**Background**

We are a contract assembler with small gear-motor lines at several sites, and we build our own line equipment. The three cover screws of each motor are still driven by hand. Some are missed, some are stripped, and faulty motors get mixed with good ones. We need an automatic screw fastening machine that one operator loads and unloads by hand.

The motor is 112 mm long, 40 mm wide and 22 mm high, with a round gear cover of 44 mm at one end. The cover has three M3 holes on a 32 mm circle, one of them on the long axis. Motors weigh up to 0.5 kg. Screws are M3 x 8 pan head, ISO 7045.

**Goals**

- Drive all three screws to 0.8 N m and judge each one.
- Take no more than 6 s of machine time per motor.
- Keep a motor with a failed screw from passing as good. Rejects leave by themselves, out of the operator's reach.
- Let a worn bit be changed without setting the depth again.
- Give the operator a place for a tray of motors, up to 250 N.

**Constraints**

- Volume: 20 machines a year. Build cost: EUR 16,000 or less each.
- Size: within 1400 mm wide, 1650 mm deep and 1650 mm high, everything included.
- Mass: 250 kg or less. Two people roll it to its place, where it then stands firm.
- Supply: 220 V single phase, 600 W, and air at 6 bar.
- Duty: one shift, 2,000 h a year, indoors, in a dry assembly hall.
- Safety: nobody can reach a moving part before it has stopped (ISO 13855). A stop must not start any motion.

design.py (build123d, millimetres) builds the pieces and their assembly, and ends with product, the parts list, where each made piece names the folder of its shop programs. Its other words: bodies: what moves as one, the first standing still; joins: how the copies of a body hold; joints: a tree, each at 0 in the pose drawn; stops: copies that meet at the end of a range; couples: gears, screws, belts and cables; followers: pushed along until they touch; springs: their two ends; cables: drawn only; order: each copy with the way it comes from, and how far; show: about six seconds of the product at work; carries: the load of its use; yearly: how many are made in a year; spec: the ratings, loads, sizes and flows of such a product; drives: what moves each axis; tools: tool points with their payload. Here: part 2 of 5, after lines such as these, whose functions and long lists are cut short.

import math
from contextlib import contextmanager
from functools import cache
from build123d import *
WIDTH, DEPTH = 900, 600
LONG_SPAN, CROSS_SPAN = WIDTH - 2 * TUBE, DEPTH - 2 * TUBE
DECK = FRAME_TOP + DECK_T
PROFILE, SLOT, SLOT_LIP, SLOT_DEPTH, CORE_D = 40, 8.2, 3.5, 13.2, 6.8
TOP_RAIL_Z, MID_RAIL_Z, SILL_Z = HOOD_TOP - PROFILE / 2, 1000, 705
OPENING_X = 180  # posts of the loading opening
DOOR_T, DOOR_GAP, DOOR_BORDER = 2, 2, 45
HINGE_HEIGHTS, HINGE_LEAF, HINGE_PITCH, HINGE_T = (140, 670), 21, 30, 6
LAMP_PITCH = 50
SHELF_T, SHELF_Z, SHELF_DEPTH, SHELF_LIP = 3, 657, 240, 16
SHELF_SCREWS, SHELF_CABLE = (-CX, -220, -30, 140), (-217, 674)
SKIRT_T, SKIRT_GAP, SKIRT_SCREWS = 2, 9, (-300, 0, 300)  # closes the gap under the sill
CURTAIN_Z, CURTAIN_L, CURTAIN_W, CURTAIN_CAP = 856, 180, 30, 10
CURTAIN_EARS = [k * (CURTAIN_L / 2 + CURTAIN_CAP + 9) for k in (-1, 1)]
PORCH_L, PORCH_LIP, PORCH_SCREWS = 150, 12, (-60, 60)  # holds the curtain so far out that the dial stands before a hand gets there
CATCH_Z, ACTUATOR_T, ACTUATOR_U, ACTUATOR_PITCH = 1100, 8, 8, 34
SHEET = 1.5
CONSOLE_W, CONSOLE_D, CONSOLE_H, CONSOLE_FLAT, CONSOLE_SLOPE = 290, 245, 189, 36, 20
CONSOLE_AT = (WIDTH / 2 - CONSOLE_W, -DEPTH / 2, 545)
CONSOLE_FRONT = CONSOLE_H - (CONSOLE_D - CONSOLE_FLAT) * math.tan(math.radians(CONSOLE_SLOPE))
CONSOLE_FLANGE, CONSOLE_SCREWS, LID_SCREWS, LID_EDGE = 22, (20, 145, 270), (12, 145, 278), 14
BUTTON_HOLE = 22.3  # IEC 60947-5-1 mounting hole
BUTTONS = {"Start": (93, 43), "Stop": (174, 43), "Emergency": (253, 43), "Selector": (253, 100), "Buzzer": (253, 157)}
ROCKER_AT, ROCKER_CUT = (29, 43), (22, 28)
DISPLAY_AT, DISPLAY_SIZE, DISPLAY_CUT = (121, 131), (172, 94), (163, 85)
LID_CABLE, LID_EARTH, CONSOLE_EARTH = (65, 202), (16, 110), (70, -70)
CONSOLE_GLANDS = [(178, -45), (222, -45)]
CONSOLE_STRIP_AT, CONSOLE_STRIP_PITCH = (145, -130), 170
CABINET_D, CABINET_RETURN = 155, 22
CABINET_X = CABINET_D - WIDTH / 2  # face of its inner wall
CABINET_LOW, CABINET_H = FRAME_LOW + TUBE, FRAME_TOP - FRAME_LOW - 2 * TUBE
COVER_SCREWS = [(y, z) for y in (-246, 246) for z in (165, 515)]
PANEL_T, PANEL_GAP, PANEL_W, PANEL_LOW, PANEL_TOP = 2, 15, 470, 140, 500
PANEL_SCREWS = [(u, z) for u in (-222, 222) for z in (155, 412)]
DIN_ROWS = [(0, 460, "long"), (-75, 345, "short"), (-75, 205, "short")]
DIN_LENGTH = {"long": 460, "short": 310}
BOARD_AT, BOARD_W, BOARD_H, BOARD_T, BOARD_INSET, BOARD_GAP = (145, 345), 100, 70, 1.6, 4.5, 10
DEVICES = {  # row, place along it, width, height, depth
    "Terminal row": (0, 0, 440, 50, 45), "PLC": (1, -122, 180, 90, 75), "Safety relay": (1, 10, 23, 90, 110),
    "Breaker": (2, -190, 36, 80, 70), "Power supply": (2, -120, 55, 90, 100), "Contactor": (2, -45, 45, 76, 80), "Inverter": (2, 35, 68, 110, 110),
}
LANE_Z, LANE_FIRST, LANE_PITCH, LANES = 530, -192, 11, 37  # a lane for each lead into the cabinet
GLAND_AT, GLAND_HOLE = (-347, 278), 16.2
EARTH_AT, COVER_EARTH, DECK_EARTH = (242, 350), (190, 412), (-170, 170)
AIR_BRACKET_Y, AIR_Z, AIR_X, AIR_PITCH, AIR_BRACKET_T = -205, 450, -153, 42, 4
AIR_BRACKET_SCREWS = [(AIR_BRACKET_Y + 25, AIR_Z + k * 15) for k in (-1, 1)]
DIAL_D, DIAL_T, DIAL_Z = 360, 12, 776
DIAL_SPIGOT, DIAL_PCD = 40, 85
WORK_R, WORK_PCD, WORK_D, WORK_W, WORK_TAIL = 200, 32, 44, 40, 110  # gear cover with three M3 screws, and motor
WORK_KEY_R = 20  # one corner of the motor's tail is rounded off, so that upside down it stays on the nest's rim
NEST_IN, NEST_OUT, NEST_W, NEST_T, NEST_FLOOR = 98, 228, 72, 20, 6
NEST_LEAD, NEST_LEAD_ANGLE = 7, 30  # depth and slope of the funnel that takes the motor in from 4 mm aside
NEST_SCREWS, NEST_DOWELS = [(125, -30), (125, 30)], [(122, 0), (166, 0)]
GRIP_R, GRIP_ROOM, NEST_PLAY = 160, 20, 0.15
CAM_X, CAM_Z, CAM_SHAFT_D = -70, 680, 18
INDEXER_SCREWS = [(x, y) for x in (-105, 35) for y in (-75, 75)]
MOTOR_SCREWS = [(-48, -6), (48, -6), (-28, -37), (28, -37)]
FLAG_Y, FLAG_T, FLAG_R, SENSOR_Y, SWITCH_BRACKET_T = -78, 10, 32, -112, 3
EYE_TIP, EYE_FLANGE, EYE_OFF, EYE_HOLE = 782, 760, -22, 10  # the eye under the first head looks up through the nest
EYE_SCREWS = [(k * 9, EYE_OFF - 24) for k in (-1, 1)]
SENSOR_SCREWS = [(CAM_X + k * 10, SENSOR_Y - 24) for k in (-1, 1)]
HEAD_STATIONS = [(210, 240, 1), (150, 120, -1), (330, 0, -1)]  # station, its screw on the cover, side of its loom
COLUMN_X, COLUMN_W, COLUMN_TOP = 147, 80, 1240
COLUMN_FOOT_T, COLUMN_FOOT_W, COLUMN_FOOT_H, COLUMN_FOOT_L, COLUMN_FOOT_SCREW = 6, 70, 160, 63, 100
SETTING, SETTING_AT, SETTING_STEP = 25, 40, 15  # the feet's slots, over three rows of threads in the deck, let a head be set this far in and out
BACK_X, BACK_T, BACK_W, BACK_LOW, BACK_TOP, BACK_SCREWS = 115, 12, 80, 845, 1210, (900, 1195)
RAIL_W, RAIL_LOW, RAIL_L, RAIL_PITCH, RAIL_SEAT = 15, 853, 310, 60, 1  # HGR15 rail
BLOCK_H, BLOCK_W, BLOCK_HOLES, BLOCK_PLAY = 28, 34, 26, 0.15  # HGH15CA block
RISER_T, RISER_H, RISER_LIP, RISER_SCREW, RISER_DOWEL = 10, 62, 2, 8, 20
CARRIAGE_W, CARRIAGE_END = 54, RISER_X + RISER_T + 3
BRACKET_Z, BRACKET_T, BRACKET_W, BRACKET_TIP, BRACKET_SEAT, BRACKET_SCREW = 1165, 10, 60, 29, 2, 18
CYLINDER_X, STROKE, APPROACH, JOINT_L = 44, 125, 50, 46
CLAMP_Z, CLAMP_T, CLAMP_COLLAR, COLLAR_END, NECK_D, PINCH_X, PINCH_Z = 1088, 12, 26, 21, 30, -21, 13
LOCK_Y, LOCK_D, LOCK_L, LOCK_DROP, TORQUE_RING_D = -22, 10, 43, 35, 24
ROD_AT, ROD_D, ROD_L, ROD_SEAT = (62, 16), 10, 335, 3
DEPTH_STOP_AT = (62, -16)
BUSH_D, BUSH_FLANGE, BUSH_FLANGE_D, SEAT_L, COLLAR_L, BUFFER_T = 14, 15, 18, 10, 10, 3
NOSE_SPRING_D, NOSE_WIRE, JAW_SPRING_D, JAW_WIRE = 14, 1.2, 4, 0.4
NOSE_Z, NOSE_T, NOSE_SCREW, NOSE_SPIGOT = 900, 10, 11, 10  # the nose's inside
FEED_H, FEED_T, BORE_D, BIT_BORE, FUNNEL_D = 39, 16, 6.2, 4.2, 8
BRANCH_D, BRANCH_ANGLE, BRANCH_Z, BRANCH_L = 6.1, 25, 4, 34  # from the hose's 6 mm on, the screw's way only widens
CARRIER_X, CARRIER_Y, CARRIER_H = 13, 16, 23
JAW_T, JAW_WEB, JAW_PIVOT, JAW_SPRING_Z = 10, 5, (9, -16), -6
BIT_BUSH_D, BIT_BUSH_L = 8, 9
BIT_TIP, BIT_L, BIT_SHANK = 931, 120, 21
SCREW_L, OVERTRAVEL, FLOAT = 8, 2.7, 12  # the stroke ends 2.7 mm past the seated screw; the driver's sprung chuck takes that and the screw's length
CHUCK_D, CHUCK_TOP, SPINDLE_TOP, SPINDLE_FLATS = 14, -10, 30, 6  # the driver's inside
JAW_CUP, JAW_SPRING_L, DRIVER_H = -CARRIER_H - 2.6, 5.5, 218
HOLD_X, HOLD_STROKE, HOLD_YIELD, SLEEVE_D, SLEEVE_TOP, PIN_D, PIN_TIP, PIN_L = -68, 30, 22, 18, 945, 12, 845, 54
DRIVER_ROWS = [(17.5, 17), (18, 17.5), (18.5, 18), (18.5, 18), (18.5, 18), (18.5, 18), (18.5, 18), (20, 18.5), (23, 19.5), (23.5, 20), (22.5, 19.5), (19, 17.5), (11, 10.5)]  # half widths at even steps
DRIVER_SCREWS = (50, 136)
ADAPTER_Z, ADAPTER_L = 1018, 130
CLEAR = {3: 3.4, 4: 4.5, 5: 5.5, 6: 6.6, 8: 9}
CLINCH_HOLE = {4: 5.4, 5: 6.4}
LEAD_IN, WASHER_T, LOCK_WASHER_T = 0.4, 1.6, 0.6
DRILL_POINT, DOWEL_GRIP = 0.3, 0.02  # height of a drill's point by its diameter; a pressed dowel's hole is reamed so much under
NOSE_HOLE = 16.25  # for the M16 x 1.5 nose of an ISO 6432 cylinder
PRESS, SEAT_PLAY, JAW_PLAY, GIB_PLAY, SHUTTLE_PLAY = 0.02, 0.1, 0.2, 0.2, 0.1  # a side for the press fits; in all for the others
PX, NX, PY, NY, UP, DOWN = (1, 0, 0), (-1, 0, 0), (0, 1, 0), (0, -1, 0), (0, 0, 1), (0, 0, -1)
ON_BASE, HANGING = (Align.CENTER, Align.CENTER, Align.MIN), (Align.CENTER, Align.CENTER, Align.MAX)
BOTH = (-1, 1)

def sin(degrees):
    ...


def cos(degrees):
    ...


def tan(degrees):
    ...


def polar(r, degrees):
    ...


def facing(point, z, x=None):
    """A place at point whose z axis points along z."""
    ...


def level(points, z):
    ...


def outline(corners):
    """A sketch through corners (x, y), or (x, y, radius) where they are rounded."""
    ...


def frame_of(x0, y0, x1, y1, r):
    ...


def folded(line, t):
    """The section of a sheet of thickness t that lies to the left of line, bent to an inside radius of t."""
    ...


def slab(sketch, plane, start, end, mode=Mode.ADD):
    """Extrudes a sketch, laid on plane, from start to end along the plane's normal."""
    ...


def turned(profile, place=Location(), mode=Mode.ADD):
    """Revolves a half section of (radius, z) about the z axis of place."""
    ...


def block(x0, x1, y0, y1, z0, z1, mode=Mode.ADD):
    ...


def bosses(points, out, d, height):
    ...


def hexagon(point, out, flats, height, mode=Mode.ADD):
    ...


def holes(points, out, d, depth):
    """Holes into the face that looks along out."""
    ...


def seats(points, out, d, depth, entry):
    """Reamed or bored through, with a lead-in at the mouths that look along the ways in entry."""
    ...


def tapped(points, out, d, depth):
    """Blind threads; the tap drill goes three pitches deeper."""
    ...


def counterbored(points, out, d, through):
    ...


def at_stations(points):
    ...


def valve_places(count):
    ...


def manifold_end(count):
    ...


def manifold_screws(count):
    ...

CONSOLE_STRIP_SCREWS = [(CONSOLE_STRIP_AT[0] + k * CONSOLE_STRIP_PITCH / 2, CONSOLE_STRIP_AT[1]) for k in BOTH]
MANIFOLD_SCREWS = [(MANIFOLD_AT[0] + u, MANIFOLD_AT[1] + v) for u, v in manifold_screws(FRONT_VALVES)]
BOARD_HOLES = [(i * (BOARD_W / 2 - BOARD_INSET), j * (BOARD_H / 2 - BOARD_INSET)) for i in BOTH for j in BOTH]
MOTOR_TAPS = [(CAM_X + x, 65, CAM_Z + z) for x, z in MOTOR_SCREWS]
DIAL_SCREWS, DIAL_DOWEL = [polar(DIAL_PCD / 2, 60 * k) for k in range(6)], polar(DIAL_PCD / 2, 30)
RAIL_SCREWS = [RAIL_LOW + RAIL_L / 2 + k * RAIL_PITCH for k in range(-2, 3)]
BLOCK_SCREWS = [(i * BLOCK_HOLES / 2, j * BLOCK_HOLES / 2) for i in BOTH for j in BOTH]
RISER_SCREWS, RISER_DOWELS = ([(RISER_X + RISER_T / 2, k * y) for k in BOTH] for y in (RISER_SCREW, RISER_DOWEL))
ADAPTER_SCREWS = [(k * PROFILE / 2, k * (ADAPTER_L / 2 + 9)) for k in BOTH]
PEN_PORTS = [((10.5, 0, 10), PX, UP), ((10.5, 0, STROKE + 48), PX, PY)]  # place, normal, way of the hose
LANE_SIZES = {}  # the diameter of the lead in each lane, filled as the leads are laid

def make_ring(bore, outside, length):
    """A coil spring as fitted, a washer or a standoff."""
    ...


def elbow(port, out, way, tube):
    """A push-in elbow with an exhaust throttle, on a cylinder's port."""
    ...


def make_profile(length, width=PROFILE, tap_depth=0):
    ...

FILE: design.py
def make_hinge_leaf(side):
    """The pin is the z axis, the leaves lie at x = 0 to HINGE_T; side 1 is the post's leaf, -1 the door's."""
    knuckles = [(-25, -8.2), (8.2, 25)] if side > 0 else [(-8, 8)]
    with BuildPart() as leaf:
        block(0, HINGE_T, side * (HINGE_T + 0.3), side * (HINGE_LEAF + 10), -25, 25)
        for z0, z1 in knuckles:
            bosses([(0, 0, z0)], UP, 2 * HINGE_T - 0.2, z1 - z0)
            block(0, HINGE_T, 0, side * (HINGE_T + 1), z0, z1)
        if side > 0:
            bosses([(0, 0, -9)], UP, 5, 18)
        else:
            holes([(0, 0, 8)], UP, 5.1, 16)
        for k in BOTH:
            turned([(0, 0), (6.72, 0), (3.3, -3.42), (3.3, -HINGE_T), (0, -HINGE_T)], facing((0, side * HINGE_LEAF, k * HINGE_PITCH / 2), NX), Mode.SUBTRACT)
    return leaf.part


def make_door_catch():
    """Magnet and coded safety contact in one block, on the post's inner face"""
    with BuildPart() as catch:
        slab(frame_of(DOOR_T + ACTUATOR_T - PROFILE / 2, -25, 12, 25, 2), Plane.XY, 0, 14)
        holes([(0, k * 15, 14) for k in BOTH], UP, CLEAR[6], 14)
        holes([(0, k * 15, 14) for k in BOTH], UP, 11, 9)
    return catch.part


def make_door_actuator():
    """The catch's coded counterpart and keeper plate, on the door's inner face"""
    with BuildPart() as actuator:
        slab(frame_of(-7, -25, 7, 25, 2), Plane.XY, 0, ACTUATOR_T)
        holes([(0, k * ACTUATOR_PITCH / 2, 0) for k in BOTH], DOWN, 4, 7)
    return actuator.part


def make_cord_tie():
    """Round a driver's cord, which runs along z."""
    with BuildPart() as tie:
        turned([(3, -5), (4.5, -5, 0.5), (4.5, 5, 0.5), (3, 5)])
        block(-3, 3, -10, -4, -5, 5)
    return tie.part


def make_cable_clip():
    """Twists into a slot; its eye lies along x."""
    with BuildPart() as clip:
        slab(frame_of(-11, -11, 11, 11, 2), Plane.XY, 0, 12)
        bosses([(0, 0, 0)], DOWN, 8, SLOT_LIP)
        block(-3.9, 3.9, -7, 7, -SLOT_LIP - 2, -SLOT_LIP)
        holes([(11, 0, 6.5)], PX, 7, 22)
    return clip.part


def make_lamp_holder():
    """E27 batten holder, hanging from z = 0."""
    with BuildPart() as holder:
        turned([(0, 0), (33, 0), (33, -12, 4), (22, -18, 4), (19, -62, 2), (13.5, -62), (13.5, -38), (0, -38)])
        holes([(k * LAMP_PITCH / 2, 0, 0) for k in BOTH], UP, 4, 9)
    return holder.part


def make_bulb():
    with BuildPart() as bulb:
        with BuildSketch(Plane.XZ):
            with BuildLine():
                Polyline((0, -94), (0, 0), (13.5, 0), (13.5, -26), (16, -28), (24, -51))
                ThreePointArc((24, -51), (24.5, -80), (0, -94))
            make_face()
        revolve(axis=Axis.Z)
    return bulb.part


def make_shelf():
    """In the machine's x and z; y = 0 is the sill's front."""
    top, low = SILL_Z + PROFILE / 2, SHELF_Z - SHELF_T
    with BuildPart() as shelf:
        slab(folded([(0, top), (0, low), (SHELF_T - SHELF_DEPTH, low), (SHELF_T - SHELF_DEPTH, SHELF_Z - SHELF_LIP)][::-1], SHELF_T), Plane.YZ, -WIDTH / 2, CONSOLE_AT[0] - 2)
        holes([(x, 0, SILL_Z) for x in SHELF_SCREWS], PY, CLEAR[6], SHELF_T)
        holes([(SHELF_CABLE[0], 0, SHELF_CABLE[1])], PY, 12, SHELF_T)
    return shelf.part


def make_skirt():
    """Behind the sill, in the machine's x and z: keeps the operator's hands out from under the dial."""
    a = LONG_SPAN / 2 - 2
    with BuildPart() as skirt:
        slab(frame_of(-a, DECK + SKIRT_GAP, a, SILL_Z + PROFILE / 2, 3), Plane.XY, -SKIRT_T, 0)
        holes([(x, SILL_Z, 0) for x in SKIRT_SCREWS], UP, CLEAR[6], SKIRT_T)
        holes([(*SHELF_CABLE, 0)], UP, 12, SKIRT_T)
    return skirt.part


CURTAIN_HOLLOW = frame_of(-9, 4 - CURTAIN_W, 9, -4, 2)


def window_section(front):
    a = CURTAIN_W / 2
    half = [(a - 4.5, 8), (a - 2.5, 8), (a - 2.5, 6), (front, 6)]
    return outline([(x, y - a) for x, y in half] + [(x, -y - a) for x, y in half[::-1]])


def make_curtain_bar():
    """Origin in the middle of its back; the beams leave toward +x."""
    a = CURTAIN_W / 2
    with BuildPart() as bar:
        slab(frame_of(-a, -CURTAIN_W, a, 0, 4), Plane.XY, -CURTAIN_L / 2, CURTAIN_L / 2)
        slab(window_section(a), Plane.XY, -CURTAIN_L / 2, CURTAIN_L / 2, Mode.SUBTRACT)
        slab(CURTAIN_HOLLOW, Plane.XY, -CURTAIN_L / 2, CURTAIN_L / 2, Mode.SUBTRACT)
    return bar.part


def make_curtain_window():
    with BuildPart() as window:
        slab(window_section(CURTAIN_W / 2 - 0.5), Plane.XY, -CURTAIN_L / 2, CURTAIN_L / 2)
    return window.part


def make_curtain_cap():
    a = CURTAIN_W / 2
    with BuildPart() as cap:
        slab(frame_of(-a, -CURTAIN_W, a, 0, 4), Plane.XY, 0, CURTAIN_CAP)
        slab(CURTAIN_HOLLOW, Plane.XY, -8, 0)
        slab(outline([(-9, 0), (9, 0), (9, CURTAIN_CAP + 18, 8), (-9, CURTAIN_CAP + 18, 8)]), Plane.XZ, 0, 3)
        holes([(0, 0, CURTAIN_CAP + 9)], PY, CLEAR[6], 3)
    return cap.part


def make_porch_side():
    """Carries a curtain bar, and has its directions; y = 0 lies on the opening pane. The screws in the post are reached through the front flange."""
    a, half = PROFILE / 2, CURTAIN_L / 2 + CURTAIN_CAP + 18
    with BuildPart() as side:
        slab(folded([(-a, -PORCH_L), (a, -PORCH_L), (a, 0), (-a, 0)], SHEET), Plane.XY, -half, half)
        holes([(0, 0, z) for z in PORCH_SCREWS], PY, CLEAR[6], SHEET)
        holes([(0, -PORCH_L, z) for z in PORCH_SCREWS], NY, 12, SHEET)
        holes([(0, -PORCH_L, z) for z in CURTAIN_EARS], NY, CLEAR[6], SHEET)
    return side.part


def make_porch_plate():
    """Roof of the porch and, turned over, its floor; it runs out past the beams, so that no hand gets behind them."""
    a, z, front = OPENING_X - PROFILE / 2, CURTAIN_L / 2, -PORCH_L - CURTAIN_W
    with BuildPart() as plate:
        slab(folded([(front, z + PORCH_LIP), (front, z), (0, z)], SHEET), Plane.YZ, -a, a)
    return plate.part


# ================================================================ console: origin at its lower left rear corner
FACE = facing((0, -CONSOLE_D, CONSOLE_FRONT), (0, -sin(CONSOLE_SLOPE), cos(CONSOLE_SLOPE)))  # the sloped face, from its front edge
LID_SEAT = CONSOLE_FRONT - SHEET / cos(CONSOLE_SLOPE)


def on_face(points, z=0):
    return [(FACE * Pos(x, y, z)).position for x, y in points]


def make_console_body():
    """Back, bottom and front, with a flange at each end for the lid."""
    top = CONSOLE_H - SHEET
    lip = (CONSOLE_FLANGE * cos(CONSOLE_SLOPE) - CONSOLE_D, LID_SEAT + CONSOLE_FLANGE * sin(CONSOLE_SLOPE))
    with BuildPart() as body:
        slab(folded([lip, (-CONSOLE_D, LID_SEAT), (-CONSOLE_D, 0), (0, 0), (0, top), (-CONSOLE_FLANGE, top)], SHEET), Plane.YZ, SHEET, CONSOLE_W - SHEET)
        holes([(x, 0, SILL_Z - CONSOLE_AT[2]) for x in CONSOLE_SCREWS], PY, CLEAR[6], SHEET)
        holes([(x, -LID_EDGE, top) for x in LID_SCREWS], UP, CLINCH_HOLE[4], SHEET)
        holes(on_face([(x, LID_EDGE) for x in LID_SCREWS], -SHEET), Plane(FACE).z_dir, CLINCH_HOLE[4], SHEET)
        holes(level(CONSOLE_STRIP_SCREWS, SHEET), UP, CLEAR[4], SHEET)
        holes(level(CONSOLE_GLANDS, SHEET), UP, GLAND_HOLE, SHEET)
        holes([(*CONSOLE_EARTH, SHEET)], UP, 5, SHEET)
    return body.part


def make_console_side():
    top, knee = CONSOLE_H - SHEET, SHEET * tan(CONSOLE_SLOPE / 2) - CONSOLE_FLAT
    with BuildPart() as side:
        slab(outline([(-CONSOLE_D, LID_SEAT, 2), (-CONSOLE_D, 0, 3), (0, 0, 3), (0, top, 2), (knee, top, 3)]), Plane.XY, 0, SHEET)
    return side.part


def make_console_lid():
    out = Plane(FACE).z_dir
    with BuildPart() as lid:
        slab(folded([(0, CONSOLE_H), (-CONSOLE_FLAT, CONSOLE_H), (-CONSOLE_D, CONSOLE_FRONT)], SHEET), Plane.YZ, 0, CONSOLE_W)
        holes(on_face(BUTTONS.values()), out, BUTTON_HOLE, SHEET)
        holes(on_face([LID_CABLE]), out, 12, SHEET)
        holes(on_face([LID_EARTH]), out, 5, SHEET)
        holes(on_face([(x, LID_EDGE) for x in LID_SCREWS]), out, CLEAR[4], SHEET)
        holes([(x, -LID_EDGE, CONSOLE_H) for x in LID_SCREWS], UP, CLEAR[4], SHEET)
        for at, size in ((ROCKER_AT, ROCKER_CUT), (DISPLAY_AT, DISPLAY_CUT)):
            with Locations(FACE * Pos(*at)):
                Box(*size, SHEET, align=HANGING, mode=Mode.SUBTRACT)
    return lid.part


def make_display():
    """Text panel with its window, eight function keys and a number pad; z = 0 is the lid."""
    (w, h), (cut_w, cut_h) = DISPLAY_SIZE, DISPLAY_CUT
    with BuildPart() as display:
        slab(frame_of(-w / 2, -h / 2, w / 2, h / 2, 4), Plane.XY, 0, 5)
        chamfer(display.faces().sort_by(Axis.Z)[-1].edges(), 1.5)
        Box(cut_w - 1, cut_h - 1, 32, align=HANGING)
        block(-62, 38, -4, 32, 4.2, 5, Mode.SUBTRACT)
        block(-64, 40, -6, 34, 3, 4.2, Mode.SUBTRACT)
        with Locations((-15, -26, 5)), GridLocations(15, 1, 8, 1):
            Box(11, 10, 0.8, align=ON_BASE)
        with Locations((46, 14, 5)), GridLocations(1, 18, 1, 2):  # page keys
            Box(8, 12, 0.8, align=ON_BASE)
        with Locations((66, 2, 5)), GridLocations(11, 14, 3, 5):
            Box(8, 10, 0.8, align=ON_BASE)
    return display.part


def make_display_glass():
    with BuildPart() as glass:
        block(-64, 40, -6, 34, 3, 4.2)
    return glass.part


def make_button_bezel():
    """Bezel, threaded barrel and contact block of a 22 mm operator."""
    with BuildPart() as bezel:
        turned([(0, -42), (10, -42), (10, -16), (11, -16), (11, 0), (14.8, 0), (14.8, 10, 2), (11.6, 10), (11.6, 2), (0, 2)])
    return bezel.part


def make_button_cap():
    with BuildPart() as cap:
        turned([(0, 2), (11.5, 2), (11.5, 12, 1.5), (0, 12)])
    return cap.part


def make_mushroom():
    with BuildPart() as cap:
        turned([(0, 2), (11.5, 2), (11.5, 19), (20, 19), (20, 31, 5), (9, 33), (9, 32), (0, 32)])
    return cap.part


def make_selector_knob():
    with BuildPart() as knob:
        turned([(0, 2), (11.5, 2), (11.5, 13, 1), (0, 13)])
        slab(frame_of(-3.5, -11, 3.5, 13, 3), Plane.XY, 12, 25)
    return knob.part


def make_buzzer_lamp():
    with BuildPart() as lamp:
        turned([(0, -42), (10, -42), (10, -16), (11, -16), (11, 0), (14.8, 0), (14.8, 16, 6), (0, 16)])
    return lamp.part


def make_ring_nut():
    with BuildPart() as nut:
        turned([(11, 0), (14.5, 0), (14.5, 2), (13.5, 2), (13.5, 8), (11, 8)])
    return nut.part


def make_rocker_body():
    w, h = ROCKER_CUT
    with BuildPart() as body:
        slab(frame_of(-w / 2 - 2, -h / 2 - 2, w / 2 + 2, h / 2 + 2, 1), Plane.XY, 0, 2.5)
        Box(w - 0.2, h - 0.2, 22, align=HANGING)
        block(-6, 6, -h / 2 - 0.5, h / 2 + 0.5, -SHEET - 2, -SHEET)  # its two catches
    return body.part


def make_rocker():
    with BuildPart() as rocker:
        slab(outline([(-11, 2.5), (11, 2.5), (11, 8), (0, 5), (-11, 4)]), Plane.YZ, -8.5, 8.5)
    return rocker.part


def make_legend_plate():
    with BuildPart() as plate:
        slab(frame_of(-12.5, -5, 12.5, 5, 1), Plane.XY, 0, 0.5)
    return plate.part


def make_console_terminals():
    a = CONSOLE_STRIP_PITCH / 2
    with BuildPart() as strip:
        block(-a - 8, a + 8, -12, 12, 0, 4)
        block(8 - a, a - 8, -12, 12, 4, 18)
        holes([(k * a, 0, 4) for k in BOTH], UP, CLEAR[4], 4)
        holes([(x, 6 * k, 18) for x in range(-66, 67, 12) for k in BOTH], UP, 6, 1)
    return strip.part


# ================================================================ cabinet: in the machine's y and z; x = 0 is the face of its inner wall
def make_cabinet_body():
    a, low, top = CROSS_SPAN / 2, CABINET_LOW + SHEET, CABINET_LOW + CABINET_H - SHEET
    with BuildPart() as body:
        slab(folded([(-CABINET_D, CABINET_RETURN - a), (-CABINET_D, -a), (0, -a), (0, a), (-CABINET_D, a), (-CABINET_D, a - CABINET_RETURN)], SHEET), Plane.XY, low, top)
        holes([(-CABINET_D, y, z) for y, z in COVER_SCREWS], NX, CLINCH_HOLE[4], SHEET)
        holes([(0, -u, z) for u, z in PANEL_SCREWS], PX, 7.1, SHEET)
        holes([(0, y, z) for y, z in MANIFOLD_SCREWS + AIR_BRACKET_SCREWS], PX, CLINCH_HOLE[4], SHEET)
        holes([(0, *EARTH_AT)], PX, 5, SHEET)
        holes([(GLAND_AT[0] - CABINET_X, a, GLAND_AT[1])], PY, GLAND_HOLE, SHEET)
        slab(entry_outline(0), Plane.YZ, -SHEET, 0, Mode.SUBTRACT)
    return body.part


def entry_outline(more):
    return frame_of(LANE_FIRST - 10 - more, LANE_Z - 9 - more, LANE_FIRST + (LANES - 1) * LANE_PITCH + 10 + more, LANE_Z + 9 + more, 4)


def make_entry_strip():
    """Rubber membrane strip: each lead is pushed through a hole that grips it."""
    with BuildPart() as strip:
        slab(entry_outline(3), Plane.YZ, 0, 4)
        slab(entry_outline(0), Plane.YZ, -SHEET, 0)
        slab(entry_outline(0.7), Plane.YZ, -SHEET - 2, -SHEET)
        for lane, d in LANE_SIZES.items():
            holes([(4, LANE_FIRST + lane * LANE_PITCH, LANE_Z)], PX, d + 0.2, 8)
    return strip.part


def make_cabinet_end():
    with BuildPart() as end:
        slab(frame_of(-CABINET_D, -CROSS_SPAN / 2, 0, CROSS_SPAN / 2, 2 * SHEET), Plane.XY, 0, SHEET)
    return end.part


def make_cabinet_cover():
    with BuildPart() as cover:
        slab(frame_of(2 - CROSS_SPAN / 2, CABINET_LOW + 2, CROSS_SPAN / 2 - 2, CABINET_LOW + CABINET_H - 2, 4), Plane.XY, 0, SHEET)
        holes(level([*COVER_SCREWS, COVER_EARTH], SHEET), UP, 5, SHEET)
        with BuildSketch():  # vents at the bottom and the top
            with Locations((0, CABINET_LOW + 60), (0, CABINET_LOW + CABINET_H - 60)), GridLocations(20, 1, 12, 1):
                SlotOverall(40, 4, rotation=90)
        extrude(amount=SHEET, mode=Mode.SUBTRACT)
    return cover.part


def din_screws(size):
    return [k * (DIN_LENGTH[size] / 2 - 10) for k in BOTH]


DIN_NUTS = [(u + du, z) for u, z, size in DIN_ROWS for du in din_screws(size)]


def make_mounting_plate():
    with BuildPart() as plate:
        slab(frame_of(-PANEL_W / 2, PANEL_LOW, PANEL_W / 2, PANEL_TOP, 4), Plane.XY, -PANEL_T, 0)
        holes(level(PANEL_SCREWS, 0), UP, 5, PANEL_T)
        holes(level(DIN_NUTS, 0), UP, CLINCH_HOLE[4], PANEL_T)
        holes([(BOARD_AT[0] + u, BOARD_AT[1] + v, 0) for u, v in BOARD_HOLES], UP, 4.2, PANEL_T)
    return plate.part


def make_din_rail(size):
    """Top hat rail 35 x 7.5 to EN 60715."""
    half = [(13.5, 0), (13.5, 6.5), (17.5, 6.5), (17.5, 7.5), (12.5, 7.5), (12.5, 1)]
    with BuildPart() as rail:
        slab(outline(half + [(-y, z) for y, z in half[::-1]]), Plane.YZ, -DIN_LENGTH[size] / 2, DIN_LENGTH[size] / 2)
        holes([(u, 0, 1) for u in din_screws(size)], UP, CLEAR[4], 1)
    return rail.part


def make_din_device(name):
    """A stepped case with two rows of terminals, whose foot hooks over the rail."""
    _, _, width, height, depth = DEVICES[name]
    a, step = height / 2, 0.7 * depth
    half = [(17.6, 7.5), (17.6, 6.5), (15.5, 6.5), (15.5, 4.5), (a, 4.5), (a, step), (a - 14, step), (a - 14, depth)]
    count = int((width - 6) // 16)
    with BuildPart() as device:
        slab(outline(half + [(-y, z) for y, z in half[::-1]]), Plane.YZ, -width / 2, width / 2)
        holes([(16 * (k - (count - 1) / 2), side * (a - 7), step) for k in range(count) for side in BOTH], UP, 6, 4)
    return device.part


def make_relay_board():
    """Bare board for the three relays that start the drivers."""
    with BuildPart() as board:
        Box(BOARD_W, BOARD_H, BOARD_T, align=ON_BASE)
        holes(level(BOARD_HOLES, BOARD_T), UP, 3.2, BOARD_T)
    return board.part


def make_mains_plug():
    with BuildPart() as plug:
        slab(outline([(-7, 0), (7, 0), (8, -20), (18, -32, 6), (18, -50, 2), (-18, -50, 2), (-18, -32, 6), (-8, -20)]), Plane.XY, 0, 24)
        for x in (-7, 0, 7):
            block(x - 0.75, x + 0.75, -68, -50, 9, 15)
    return plug.part


# ================================================================ air
def make_manifold(count, double, ports):
    """Valves on their base, with push-in fittings and two silencers; z = 0 is the mounting face. double: the valves that have a second coil; ports: each valve's hose size."""
    valves, end = valve_places(count), manifold_end(count)
    with BuildPart() as manifold:
        block(-end, end, -29, 29, 0, 16)
        for k, x in enumerate(valves):
            block(x - 9, x + 9, -29, 29, 16, 42)
            bosses([(x, j * 8, 42) for j in BOTH], UP, 11, 14)
            for side in BOTH if k in double else (1,):
                bosses([(x, side * 29, 34)], (0, side, 0), 8, 29)  # armature tube and its nut
                bosses([(x, side * 58, 34)], (0, side, 0), 12, 5)
        bosses([(-end, 0, 8)], NX, 14, 18)
        bosses([(-end, k * 19, 8) for k in BOTH], NX, 11, 16)
        bosses([(end, 0, 8)], PX, 14, 18)
        for x, hose in zip(valves, ports):
            holes([(x, k * 8, 56) for k in BOTH], UP, hose, 13)
        for k in BOTH:
            holes([(k * (end + 18), 0, 8)], (k, 0, 0), 8, 13)
        holes(level(manifold_screws(count), 16), UP, CLEAR[4], 16)
    return manifold.part


def make_valve_coils(count):
    valves = valve_places(count)
    with BuildPart() as coils:
        for x in valves:
            block(x - 8.5, x + 8.5, 29, 58, 18, 44)
        holes([(x, 58, 34) for x in valves], PY, 8, 29)
        block(valves[0] - 10, valves[-1] + 10, 56, 70, 14, 27)  # wiring channel
    return coils.part


def make_second_coil():
    with BuildPart() as coil:
        block(-8.5, 8.5, -58, -29, 18, 44)
        holes([(0, -58, 34)], NY, 8, 29)
    return coil.part


def make_air_bracket():
    """In the machine's y and z; x = 0 is the cabinet's wall."""
    with BuildPart() as bracket:
        slab(folded([(0, AIR_BRACKET_Y + 40), (0, AIR_BRACKET_Y), (AIR_X + 2 * AIR_PITCH + 22 - CABINET_X, AIR_BRACKET_Y)], AIR_BRACKET_T), Plane.XY, AIR_Z - 25, AIR_Z + 25)
        holes([(0, y, z) for y, z in AIR_BRACKET_SCREWS], NX, CLEAR[4], AIR_BRACKET_T)
        holes([(AIR_X - CABINET_X + k * AIR_PITCH, AIR_BRACKET_Y, AIR_Z) for k in range(3)], NY, CLEAR[5], AIR_BRACKET_T)
    return bracket.part


def make_air_regulator():
    """Filter-regulator behind a slide valve; origin in the middle of its body, whose back is at y = 20."""
    with BuildPart() as unit:
        slab(frame_of(-21, -20, 21, 20, 3), Plane.XY, -20, 20)
        turned([(0, 20), (17, 20), (17, 30), (14, 32), (14, 62, 3), (0, 62)])
        turned([(0, -20), (18, -20), (18, -34), (16, -34), (16, -62, 8), (0, -62)])
        turned([(0, 0), (8, 0), (8, 5), (11, 5), (11, 24), (7, 24), (7, 38), (0, 38)], facing((-21, 0, 0), NX))
        holes([(0, 20, 0)], PY, 5, 10)
        holes([(0, -20, 0)], NY, 10, 9)
    return unit.part


def make_lubricator():
    with BuildPart() as unit:
        slab(frame_of(-21, -20, 21, 20, 3), Plane.XY, -20, 20)
        turned([(0, 20), (8, 20), (8, 38, 5), (0, 38)])
        turned([(0, -20), (19, -20), (19, -34), (17.5, -34), (17.5, -92, 10), (7, -92), (7, -116), (0, -116)])
        holes([(0, 20, 0)], PY, 5, 10)
    return unit.part


def make_dump_valve():
    """Vents the machine when its coil drops, and fills it slowly."""
    with BuildPart() as unit:
        slab(frame_of(-21, -20, 21, 20, 3), Plane.XY, -20, 20)
        block(-11, 11, -14, 14, 20, 50)  # coil
        turned([(0, -20), (8, -20), (8, -48, 3), (0, -48)])  # silencer
        block(-8, 8, -34, -20, -12, 12)
        bosses([(21, 0, 0)], PX, 14, 18)
        holes([(0, 20, 0)], PY, 5, 10)
    return unit.part


def make_gauge():
    with BuildPart() as gauge:
        turned([(0, -7), (5, -7), (5, 0), (6, 0), (6, 6), (19, 6, 2), (19, 25), (17, 25), (17, 23), (2, 23), (2, 24.5), (0, 24.5)])
        block(-0.8, 0.8, 0, 14, 23, 24)
    return gauge.part


def make_air_plug():
    """Quick coupling on the end of the supply hose."""
    with BuildPart() as plug:
        turned([(0, 0), (8, 0), (8, 26), (5.5, 26), (5.5, 34), (4, 36), (5.5, 38), (5.5, 46), (0, 46)])
    return plug.part


def make_pen_cylinder():
    """ISO 6432, bore 16; origin on the shoulder of its M16 x 1.5 nose, the rod leaves toward -z."""
    end = STROKE + 56
    with BuildPart() as cylinder:
        turned([(3.03, -18), (8, -18), (8, 0), (10.5, 0), (10.5, 19), (9, 20), (9, end - 16), (10.5, end - 15), (10.5, end, 1), (0, end), (0, end - 16), (8, end - 16), (8, 20), (3.03, 20)])
        for port in PEN_PORTS:
            elbow(*port, 6)
    return cylinder.part


def make_pen_rod():
    with BuildPart() as rod:
        turned([(0, -38), (3, -38), (3, STROKE + 20), (7.97, STROKE + 20), (7.97, STROKE + 40), (0, STROKE + 40)])
    return rod.part


def make_reed_switch():
    """On a band round the cylinder's tube."""
    with BuildPart() as switch:
        Cylinder(9.6, 8)
        block(-4, 4, 9, 16, -11, 11)
        Hole(9)
    return switch.part


def make_slot_switch():
    """Reed switch on the flank of a small cylinder; z = 0 is that flank."""
    with BuildPart() as switch:
        slab(frame_of(-2.5, -11, 2.5, 11, 1), Plane.XY, 0, 4)
    return switch.part


def make_floating_joint():
    with BuildPart() as joint:
        turned([(0, -9), (3, -9), (3, 0), (5, 0), (5, 6), (8, 8), (8, 28), (5, 31), (0, 31)])
        hexagon((0, 0, 30), UP, 10, JOINT_L - 30)
        holes([(0, 0, JOINT_L)], UP, 6, 11)
    return joint.part


def mini_ports(stroke):
    return [((7, 0, 8), PX, PY), ((7, 0, stroke + 40), PX, PY)]


def make_mini_cylinder(stroke):
    """Bore 10; origin on the shoulder of its M8 x 1 nose, the rod leaves toward -z."""
    end = stroke + 46
    with BuildPart() as cylinder:
        turned([(2.03, -8), (4, -8), (4, 0), (7, 0), (7, 16), (5.7, 17), (5.7, end - 13), (7, end - 12), (7, end), (0, end), (0, end - 13), (5, end - 13), (5, 17), (2.03, 17)])
        for port in mini_ports(stroke):
            elbow(*port, 4)
    return cylinder.part


def make_mini_rod(stroke):
    with BuildPart() as rod:
        turned([(0, -28), (2, -28), (2, stroke + 17), (4.97, stroke + 17), (4.97, stroke + 33), (0, stroke + 33)])
    return rod.part


# ================================================================ dial and its drive, in the machine's coordinates
def make_indexer_housing():
    with BuildPart() as housing:
        slab(frame_of(-125, -85, 55, 85, 6), Plane.XY, DECK, DECK + 14)
        slab(frame_of(-125, -65, 55, 65, 6), Plane.XY, DECK + 14, DECK + 140)
        bosses([(0, 0, DECK + 140)], UP, 90, 9)
        bosses([(CAM_X, -65, CAM_Z)], NY, 56, 8)
        block(-113, 40, -42, 42, DECK + 25, DECK + 120, Mode.SUBTRACT)  # oil bath
        holes([(0, 0, DIAL_Z)], UP, 50.06, DIAL_Z - DECK - 15)
        holes([(CAM_X, 65, CAM_Z)], PY, CAM_SHAFT_D + 0.06, 140)
        holes(level(INDEXER_SCREWS, DECK + 14), UP, CLEAR[8], 14)
        holes(MOTOR_TAPS, PY, 6, 12)
    return housing.part


def make_indexer_output():
    """Turret, shaft and flange."""
    with BuildPart() as output:
        turned([(0, DECK + 15), (25, DECK + 15), (25, CAM_Z - 20), (31, CAM_Z - 20), (31, CAM_Z + 20), (25, CAM_Z + 20), (25, DIAL_Z - 16), (55, DIAL_Z - 16), (55, DIAL_Z), (DIAL_SPIGOT / 2 - 0.02, DIAL_Z), (DIAL_SPIGOT / 2 - 0.02, DIAL_Z + 7), (DIAL_SPIGOT / 2 - 1, DIAL_Z + 8), (0, DIAL_Z + 8)])
        holes(level(DIAL_SCREWS, DIAL_Z), UP, 8, 16)
        holes([(*DIAL_DOWEL, DIAL_Z)], UP, 6, 8)
    return output.part


def make_indexer_cam():
    """Cam shaft with its key; the rib of the cam isn't drawn"""
    r = CAM_SHAFT_D / 2
    with BuildPart() as cam:
        turned([(0, FLAG_Y - FLAG_T - 2), (r, FLAG_Y - FLAG_T - 2), (r, -41.95), (16, -41.95), (16, -24), (38, -24), (38, 24), (16, 24), (16, 41.95), (r, 41.95), (r, 150), (0, 150)], facing((CAM_X, 0, CAM_Z), PY))
        block(CAM_X - 3, CAM_X + 3, 90, 140, CAM_Z, CAM_Z + r + 2.5)
    return cam.part


def make_gear_motor():
    """Worm reducer with its flange, and the finned motor with its terminal box and, under the cowl, its brake; origin on the cam shaft at the flange."""
    with BuildPart() as motor:
        slab(frame_of(-56, -46, 56, 46, 10), Plane.XZ, -8, 0)
        bosses([(0, 8, 0)], PY, 56, 14)
        bosses([(0, 22, 0)], PY, 78, 68)
        turned([(0, -40), (24, -40), (24, 55), (45, 55), (45, 65), (48, 65), (48, 195), (51, 195), (51, 275, 12), (0, 275)], facing((0, 58, 40), PX))
        with Locations(facing((72, 58, 40), PX)), PolarLocations(48, 18):
            Box(6, 2.5, 118, align=ON_BASE)
        block(90, 160, 100, 132, 10, 70)
        holes([(0, 90, 0)], PY, 30.06, 90)
        holes([(0, 66.05, 0)], PY, 56, 16.1)  # room of the worm wheel
        holes([(x, 8, z) for x, z in MOTOR_SCREWS], PY, CLEAR[6], 8)
    return motor.part


def make_gear_motor_sleeve():
    with BuildPart() as sleeve:
        bosses([(0, 10, 0)], PY, 30, 81)
        bosses([(0, 50, 0)], PY, 55, 16)  # worm wheel
        holes([(0, 91, 0)], PY, CAM_SHAFT_D + 0.02, 81)
        block(-3.01, 3.01, 10, 91, 0, CAM_SHAFT_D / 2 + 2.8, Mode.SUBTRACT)
    return sleeve.part


def make_dwell_flag():
    """Its lobe faces the switch while the dial is locked."""
    with BuildPart() as flag:
        with BuildSketch():
            Circle(17)
            add(outline([(-8, 10), (8, 10), (12, FLAG_R, 3), (-12, FLAG_R, 3)]))
        extrude(amount=FLAG_T)
        Hole(CAM_SHAFT_D / 2)
        holes([(17, 0, FLAG_T / 2)], PX, 5, 12)
    return flag.part


def make_switch_bracket():
    top = CAM_Z + FLAG_R - 7
    with BuildPart() as bracket:
        slab(folded([(SENSOR_Y - 36, DECK), (SENSOR_Y, DECK), (SENSOR_Y, top + 16)], SWITCH_BRACKET_T), Plane.YZ, CAM_X - 18, CAM_X + 18)
        holes([(CAM_X, SENSOR_Y, top)], PY, 12.5, SWITCH_BRACKET_T)
        holes(level(SENSOR_SCREWS, DECK + SWITCH_BRACKET_T), UP, CLEAR[5], SWITCH_BRACKET_T)
    return bracket.part


def make_eye_bracket():
    """Origin on the floor under the eye"""
    t = SWITCH_BRACKET_T
    with BuildPart() as bracket:
        slab(folded([(EYE_OFF - 36, DECK), (EYE_OFF, DECK), (EYE_OFF, EYE_FLANGE), (15, EYE_FLANGE)], t), Plane.YZ, -17, 17)
        holes([(0, 0, EYE_FLANGE + t)], UP, 12.5, t)
        holes(level(EYE_SCREWS, DECK + t), UP, CLEAR[5], t)
    return bracket.part


def make_proximity_switch():
    with BuildPart() as switch:
        turned([(0, 0), (5.2, 0), (5.2, 2), (6, 2), (6, 42), (5, 42), (5, 52), (3, 56), (0, 56)])
    return switch.part


def make_dial():
    with BuildPart() as dial:
        Cylinder(DIAL_D / 2, DIAL_T, align=ON_BASE)
        seats([(0, 0, DIAL_T)], UP, DIAL_SPIGOT, DIAL_T, [UP])
        holes(level(DIAL_SCREWS, DIAL_T), UP, CLEAR[8], DIAL_T)
        seats([(*DIAL_DOWEL, DIAL_T)], UP, 6, DIAL_T, [UP])
        seats(level(at_stations(NEST_DOWELS), DIAL_T), UP, 6 - DOWEL_GRIP, DIAL_T, [UP])
        holes(level(at_stations(NEST_SCREWS), DIAL_T), UP, 4, DIAL_T)
    return dial.part


def body_outline(play, end):
    """The motor's body from above, from its tail to x = end."""
    tail, half = WORK_TAIL - play, WORK_W / 2 + play
    return outline([(tail, -half, WORK_KEY_R + play), (end, -half), (end, half), (tail, half, 6 + play)])


def work_outline(play):
    """The gear motor from above: its body, and the round gear case at the outer end."""
    with BuildSketch() as sketch:
        add(body_outline(play, WORK_R))
        with Locations((WORK_R, 0)):
            Circle(WORK_D / 2 + play)
    return sketch.sketch


def make_nest():
    """Origin on the dial's axis."""
    throat, r, wider = NEST_T - NEST_LEAD, WORK_D / 2 + NEST_PLAY, NEST_LEAD * tan(NEST_LEAD_ANGLE)
    with BuildPart() as nest:
        slab(frame_of(NEST_IN, -NEST_W / 2, NEST_OUT, NEST_W / 2, 6), Plane.XY, 0, NEST_T)
        slab(work_outline(NEST_PLAY), Plane.XY, NEST_FLOOR, NEST_T, Mode.SUBTRACT)
        extrude(Plane.XY.offset(throat) * body_outline(NEST_PLAY, WORK_R), amount=NEST_LEAD, dir=UP, taper=-NEST_LEAD_ANGLE, mode=Mode.SUBTRACT)
        turned([(0, throat), (r, throat), (r + wider, NEST_T), (0, NEST_T)], Pos(WORK_R, 0), Mode.SUBTRACT)
        block(GRIP_R - GRIP_ROOM / 2, GRIP_R + GRIP_ROOM / 2, -NEST_W / 2, NEST_W / 2, NEST_FLOOR, NEST_T, Mode.SUBTRACT)  # room for the fingers
        counterbored(level(NEST_SCREWS, NEST_T), UP, 4, NEST_T)
        holes([(WORK_R, 0, NEST_FLOOR)], UP, EYE_HOLE, NEST_FLOOR)
        seats(level(NEST_DOWELS, NEST_FLOOR), UP, 6.1, NEST_FLOOR, [DOWN])
    return nest.part

def make_workpiece():
    """The motor that gets its screws"""
    with BuildPart() as work:
        slab(work_outline(0), Plane.XY, 0, NEST_T - NEST_FLOOR)
        slab(body_outline(0, WORK_R - 26), Plane.XY, 0, 22)
        holes([(WORK_R + x, y, NEST_T - NEST_FLOOR) for x, y in (polar(WORK_PCD / 2, a) for _, a, _ in HEAD_STATIONS)], UP, 3, 10)
    return work.part


# ================================================================ head
def make_column():
    return make_profile(COLUMN_TOP - DECK, COLUMN_W)


def make_column_foot():
    """Origin where the column's face meets the deck; the flange points to +x."""
    t, a = COLUMN_FOOT_T, COLUMN_FOOT_W / 2
    with BuildPart() as foot:
        slab(folded([(0, COLUMN_FOOT_H), (0, 0), (COLUMN_FOOT_L, 0)], t), Plane.XZ, -a, a)
        fillet(foot.edges().filter_by(Axis.X).group_by(Axis.Z)[-1], a - 3)
        fillet(foot.edges().filter_by(Axis.Z).group_by(Axis.X)[-1], 10)
        holes([(t, k * PROFILE / 2, COLUMN_FOOT_SCREW) for k in BOTH], PX, CLEAR[6], t)
        with BuildSketch():
            with Locations(*[(SETTING_AT, k * PROFILE / 2) for k in BOTH]):
                SlotCenterToCenter(2 * (SETTING - SETTING_STEP), CLEAR[8])
        extrude(amount=t, mode=Mode.SUBTRACT)
    return foot.part


def make_back_plate():
    """Lies on its back: x is the height above the floor, z = 0 the face that carries the rail."""
    with BuildPart() as plate:
        slab(frame_of(BACK_LOW, -BACK_W / 2, BACK_TOP, BACK_W / 2, 2), Plane.XY, -BACK_T, 0)
        block(BACK_LOW, BRACKET_Z, -(RAIL_W + SEAT_PLAY) / 2, (RAIL_W + SEAT_PLAY) / 2, -RAIL_SEAT, 0, Mode.SUBTRACT)
        block(BRACKET_Z - SEAT_PLAY, BRACKET_Z + BRACKET_T, -BACK_W / 2, BACK_W / 2, -BRACKET_SEAT, 0, Mode.SUBTRACT)
        holes([(z, 0, 0) for z in RAIL_SCREWS], UP, 4, BACK_T)
        counterbored([(z, k * PROFILE / 2, 0) for z in BACK_SCREWS for k in BOTH], UP, 6, BACK_T)
        counterbored([(BRACKET_Z + BRACKET_T / 2, k * BRACKET_SCREW, -BACK_T) for k in BOTH], DOWN, 5, BACK_T)
    return plate.part


def rail_outline(play):
    half = [(7.5, 0), (7.5, 4), (5.5, 6), (5.5, 8), (7.5, 10), (7.5, 15)]
    half = [(y + play, z + play * (z > 10)) for y, z in half]
    return outline(half + [(-y, z) for y, z in half[::-1]])


def make_guide_rail():
    """HGR15 along x, the height above the floor."""
    with BuildPart() as rail:
        slab(rail_outline(0), Plane.YZ, RAIL_LOW, RAIL_LOW + RAIL_L)
        holes([(z, 0, 15) for z in RAIL_SCREWS], UP, CLEAR[4], 15)
        holes([(z, 0, 15) for z in RAIL_SCREWS], UP, 7.5, 5.3)
    return rail.part


def make_guide_block():
    """HGH15CA with its end seals."""
    with BuildPart() as carriage:
        block(-19.7, 19.7, -BLOCK_W / 2, BLOCK_W / 2, 4.3, BLOCK_H)
        block(-30.5, 30.5, -16.5, 16.5, 4.3, BLOCK_H - 1.5)
        slab(rail_outline(0.03), Plane.YZ, -31, 31, Mode.SUBTRACT)
        holes(level(BLOCK_SCREWS, BLOCK_H), UP, 4, 6)
    return carriage.part


def make_riser():
    """Its lips take a ball block, whose ground side is set against one of them, and its dowels a carriage plate, so that bit and nose line up; origin in the middle of its seat on the block, x upward."""
    half = (BLOCK_W + BLOCK_PLAY) / 2
    with BuildPart() as riser:
        block(-RISER_H / 2, RISER_H / 2, -CARRIAGE_W / 2, CARRIAGE_W / 2, -RISER_LIP, RISER_T)
        block(-RISER_H / 2, RISER_H / 2, -half, half, -RISER_LIP, 0, Mode.SUBTRACT)
        counterbored(level(BLOCK_SCREWS, RISER_T), UP, 4, RISER_T)
        tapped([(-RISER_H / 2, k * RISER_SCREW, RISER_T / 2) for k in BOTH], NX, 5, 11)
        holes([(-RISER_H / 2, k * RISER_DOWEL, RISER_T / 2) for k in BOTH], NX, 5 - DOWEL_GRIP, 10)
    return riser.part


def make_top_bracket():
    a, root = BRACKET_W / 2, BACK_X + BRACKET_SEAT
    with BuildPart() as bracket:
        slab(outline([(BRACKET_TIP, -a, 10), (root, -a), (root, a), (BRACKET_TIP, a, 10)]), Plane.XY, 0, BRACKET_T)
        holes([(CYLINDER_X, 0, BRACKET_T)], UP, NOSE_HOLE, BRACKET_T)
        seats([(*ROD_AT, BRACKET_T)], UP, BUSH_D, BRACKET_T, [DOWN])
        tapped([(root, k * BRACKET_SCREW, BRACKET_T / 2) for k in BOTH], PX, 5, 13)
    return bracket.part


def make_rod_bush():
    """Pressed into the top bracket from below."""
    r, bore, flange = BUSH_D / 2 + PRESS, ROD_D / 2 + 0.05, BUSH_FLANGE_D / 2
    with BuildPart() as bush:
        turned([(bore, -BUSH_FLANGE), (flange - 0.5, -BUSH_FLANGE), (flange, 0.5 - BUSH_FLANGE), (flange, 0), (r, 0), (r, BRACKET_T - 1), (r - 0.5, BRACKET_T - 0.5), (bore, BRACKET_T - 0.5)])
    return bush.part


def make_spring_seat():
    r, bore = BUSH_FLANGE_D / 2, ROD_D / 2 + 0.1
    with BuildPart() as seat:
        turned([(bore, 0), (r - 0.5, 0), (r, 0.5), (r, SEAT_L - 0.5), (r - 0.5, SEAT_L), (bore, SEAT_L)])
    return seat.part


def make_link_rod():
    with BuildPart() as rod:
        Cylinder(ROD_D / 2, ROD_L, align=ON_BASE)
        tapped([(0, 0, 0)], DOWN, 6, 12)
    return rod.part


def make_nose_spring():
    return make_ring(NOSE_SPRING_D - 2 * NOSE_WIRE, NOSE_SPRING_D, CLAMP_Z - NOSE_Z - NOSE_T - SEAT_L)


def clamp_outline():
    a, end, tip = CARRIAGE_W / 2, CARRIAGE_END, PINCH_X - 7
    return outline([(tip, -a, 2), (end, -a), (end, a), (tip, a, 2)])


def make_driver_clamp():
    """Carriage plate with a slit collar round the driver's neck. The driver's shoulder sits on the collar, so it keeps its height when it is lifted to change the bit."""
    a, end, tip = CARRIAGE_W / 2, CARRIAGE_END, PINCH_X - 7
    with BuildPart() as clamp:
        slab(clamp_outline(), Plane.XY, 0, CLAMP_COLLAR)
        block(COLLAR_END, end, -a, a, CLAMP_T, CLAMP_COLLAR, Mode.SUBTRACT)
        seats([(0, 0, CLAMP_COLLAR)], UP, NECK_D, CLAMP_COLLAR, [UP])
        block(tip, 0, -1, 1, 0, CLAMP_COLLAR, Mode.SUBTRACT)
        holes([(PINCH_X, a, PINCH_Z)], PY, CLEAR[5], a)
        holes([(PINCH_X, a, PINCH_Z)], PY, 10, 12)
        holes([(PINCH_X, 0, PINCH_Z)], PY, 5, 14)
        holes([(PINCH_X, 0, PINCH_Z)], PY, 4.2, 17)
        holes([(0, LOCK_Y, CLAMP_COLLAR)], UP, CLEAR[4], CLAMP_COLLAR)
        holes([(CYLINDER_X, 0, CLAMP_T)], UP, 6, CLAMP_T)
        holes([(*ROD_AT, CLAMP_T)], UP, ROD_D + 0.5, CLAMP_T)
        holes(level(RISER_SCREWS, CLAMP_T), UP, CLEAR[5], CLAMP_T)
        holes(level(RISER_DOWELS, CLAMP_T), UP, 5, CLAMP_T)
    return clamp.part


def make_lock_post():
    """Hangs under the clamp; its thumb screw locks the driver's torque ring."""
    with BuildPart() as post:
        turned([(0, -LOCK_L), (LOCK_D / 2 - 0.5, -LOCK_L), (LOCK_D / 2, 0.5 - LOCK_L), (LOCK_D / 2, 0), (0, 0)])
        tapped([(0, 0, 0)], UP, 4, 11)
        holes([(0, LOCK_D / 2, -LOCK_DROP)], PY, 5, LOCK_D)
    return post.part


def make_driver_body():
    """Orange shell of the screwdriver; origin under its neck."""
    step = (DRIVER_H - CLAMP_COLLAR) / (len(DRIVER_ROWS) - 1)
    with BuildPart() as body:
        for k, (a, b) in enumerate(DRIVER_ROWS):
            with BuildSketch(Plane.XY.offset(CLAMP_COLLAR + k * step)):
                Ellipse(a, b)
        loft()
        Cylinder(NECK_D / 2, CLAMP_COLLAR + 1, align=ON_BASE)
        slab(frame_of(-9, 152, 9, 190, 3), Plane.XZ, -25, -16.5, Mode.SUBTRACT)  # rating plate's recess
        holes([(0, 0, DRIVER_H)], UP, 6.2, 12)  # the cord's way in
        holes([(0, 0, 0)], DOWN, CHUCK_D + 0.06, SPINDLE_TOP + 4)
        for side in BOTH:  # the seam between its two halves
            inner = [(side * (a - 1), CLAMP_COLLAR + k * step) for k, (a, _) in enumerate(DRIVER_ROWS)]
            slab(outline([*inner, (side * 30, DRIVER_H), (side * 30, CLAMP_COLLAR)]), Plane.XZ, -0.4, 0.4, Mode.SUBTRACT)
        for z in DRIVER_SCREWS:  # the screws that hold them together
            holes([(0, -14, z)], PY, 7, 12)
            turned([(0, 0), (2.8, 0), (2.8, 2, 1), (0, 2)], facing((0, -14, z), NY))
        block(-22, -15, -4, 4, 112, 124)  # reversing switch
    return body.part


def make_driver_sleeve():
    """Strain relief of the cord."""
    with BuildPart() as sleeve:
        turned([(3.1, 0), (7, 0), (7, 8), (5.5, 10), (4.5, 45), (3.1, 45)])
    return sleeve.part


def make_torque_ring():
    r, bore = TORQUE_RING_D / 2, CHUCK_D / 2 + 0.03
    with BuildPart() as ring:
        turned([(bore, 0), (r + 1, 0), (r + 1, -14), (r, -15), (r, -42), (r - 2, -44), (bore, -44)])
    return ring.part


def make_driver_spindle():
    """The clutch's output."""
    with BuildPart() as spindle:
        bosses([(0, 0, SPINDLE_TOP)], UP, CHUCK_D, 3.95)
        hexagon((0, 0, CHUCK_TOP - FLOAT), UP, SPINDLE_FLATS, SPINDLE_TOP - CHUCK_TOP + FLOAT)
    return spindle.part


def make_driver_spring():
    return make_ring(10.2, 13, SPINDLE_TOP - CHUCK_TOP)


def make_driver_chuck():
    """Magnetic holder for a 6.35 mm hexagon shank, ISO 1173."""
    r = CHUCK_D / 2
    with BuildPart() as chuck:
        turned([(0, CHUCK_TOP), (r, CHUCK_TOP), (r, -57), (r - 1, -58), (0, -58)])
        hexagon((0, 0, -58), UP, 6.4, BIT_SHANK, Mode.SUBTRACT)
        hexagon((0, 0, CHUCK_TOP - 2 * FLOAT), UP, SPINDLE_FLATS + 0.06, 2 * FLOAT, Mode.SUBTRACT)
    return chuck.part


def make_bit():
    """Cross point PH1; origin at its tip."""
    with BuildPart() as bit:
        turned([(0, 0), (0.5, 0), (2, 3.5), (2, BIT_L - BIT_SHANK - 2), (3, BIT_L - BIT_SHANK), (0, BIT_L - BIT_SHANK)])
        with PolarLocations(2.4, 4, 45):
            Box(2.8, 2.8, 10, rotation=(0, 0, 45), mode=Mode.SUBTRACT)
        hexagon((0, 0, BIT_L - BIT_SHANK), UP, 6.35, BIT_SHANK)
    return bit.part


def make_power_unit():
    """The driver's supply and start input; z = 0 lies on the column, y is upward."""
    a = ADAPTER_L / 2
    with BuildPart() as unit:
        slab(frame_of(-30, -a, 30, a, 4), Plane.XY, 0, 34)
        fillet(unit.faces().sort_by(Axis.Z)[-1].edges(), 2.5)
        block(-2, 20, 12, 36, 33.4, 34, Mode.SUBTRACT)
        for x, y in ADAPTER_SCREWS:
            slab(frame_of(x - 9, y - 12, x + 9, y + 12, 4), Plane.XY, 0, 3)
        for side in BOTH:
            turned([(0, 0), (8, 0), (7, 14), (4.5, 38), (0, 38)], facing((0, side * a, 20), (0, side, 0)))
        holes(level(ADAPTER_SCREWS, 3), UP, CLEAR[6], 3)
    return unit.part


def make_nose_plate():
    a, end, tip = CARRIAGE_W / 2, CARRIAGE_END, HOLD_X - 15
    with BuildPart() as plate:
        slab(outline([(tip, -15, 8), (-30, -15, 20), (40, -a, 20), (end, -a), (end, a), (40, a, 20), (-30, 15, 20), (tip, 15, 8)]), Plane.XY, 0, NOSE_T)
        seats([(0, 0, NOSE_T)], UP, NOSE_SPIGOT, NOSE_T, [DOWN])
        holes([(0, k * NOSE_SCREW, NOSE_T) for k in BOTH], UP, CLEAR[4], NOSE_T)
        seats([(HOLD_X, 0, NOSE_T)], UP, SLEEVE_D, NOSE_T, [DOWN])
        holes([(*ROD_AT, NOSE_T)], UP, ROD_D + 0.1, ROD_SEAT)
        holes([(*ROD_AT, NOSE_T)], UP, CLEAR[6], NOSE_T)
        holes([(*DEPTH_STOP_AT, NOSE_T)], UP, 6, NOSE_T)
        holes(level(RISER_SCREWS, NOSE_T), UP, CLEAR[5], NOSE_T)
        seats(level(RISER_DOWELS, NOSE_T), UP, 5, NOSE_T, [UP])
    return plate.part


BRANCH = Vector(0, sin(BRANCH_ANGLE), cos(BRANCH_ANGLE))
BRANCH_MOUTH = Vector(0, 0, BRANCH_Z) + BRANCH * BRANCH_L


def make_feed_block():
    """The bit runs down its middle, and the screw is blown in through the branch."""
    y, z, slope = BRANCH_MOUTH.Y, BRANCH_MOUTH.Z, tan(BRANCH_ANGLE)
    with BuildPart() as feed:
        slab(outline([(-16, 0), (23, 0), (23, z - (23 - y) * slope), (y - (FEED_H - z) / slope, FEED_H), (-8, FEED_H), (-16, 18)]), Plane.YZ, -FEED_T / 2, FEED_T / 2)
        holes([(0, 0, 0)], DOWN, BORE_D, FEED_H)
        holes([(0, 0, FEED_H)], UP, BIT_BUSH_D, BIT_BUSH_L + 2)
        holes([(0, 0, 0)], DOWN, NOSE_SPIGOT, 2.5)
        holes([BRANCH_MOUTH], BRANCH, BRANCH_D, BRANCH_L)
        holes([BRANCH_MOUTH], BRANCH, 10, 6.5)
        turned([(0, 0), (4.5, 0), (4.5, -8.5), (0, -8.5 - 9 * DRILL_POINT)], facing(BRANCH_MOUTH, BRANCH), Mode.SUBTRACT)  # the tap drill's point leads the screw in
        tapped([(0, k * NOSE_SCREW, 0) for k in BOTH], DOWN, 4, 8.5)
    return feed.part


def make_bit_bush():
    """Pressed into the feed block: it guides the bit and keeps the blast in."""
    r, bore = BIT_BUSH_D / 2 + PRESS, BIT_BORE / 2
    with BuildPart() as bush:
        turned([(bore, -BIT_BUSH_L), (r - 0.5, -BIT_BUSH_L), (r, 0.5 - BIT_BUSH_L), (r, 0), (r + 1, 0), (r + 1, 2), (bore + LEAD_IN, 2), (bore, 2 - LEAD_IN)])
    return bush.part


def make_jaw_carrier():
    """Hangs under the nose plate; its spigot centres the feed block."""
    gap = (JAW_T + JAW_PLAY) / 2
    with BuildPart() as carrier:
        slab(frame_of(-CARRIER_X, -CARRIER_Y, CARRIER_X, CARRIER_Y, 1), Plane.XY, -CARRIER_H, 0)
        bosses([(0, 0, 0)], UP, NOSE_SPIGOT - 0.04, NOSE_T + 2)
        for side in BOTH:
            block(side * JAW_WEB, side * CARRIER_X, -gap, gap, -CARRIER_H, 0, Mode.SUBTRACT)
        holes([(0, 0, -CARRIER_H)], DOWN, BORE_D, CARRIER_H + NOSE_T + 2)
        holes([(0, k * NOSE_SCREW, 0) for k in BOTH], UP, CLEAR[4], CARRIER_H)
        holes([(side * JAW_PIVOT[0], CARRIER_Y, JAW_PIVOT[1]) for side in BOTH], PY, 3 - DOWEL_GRIP, 2 * CARRIER_Y)
    return carrier.part
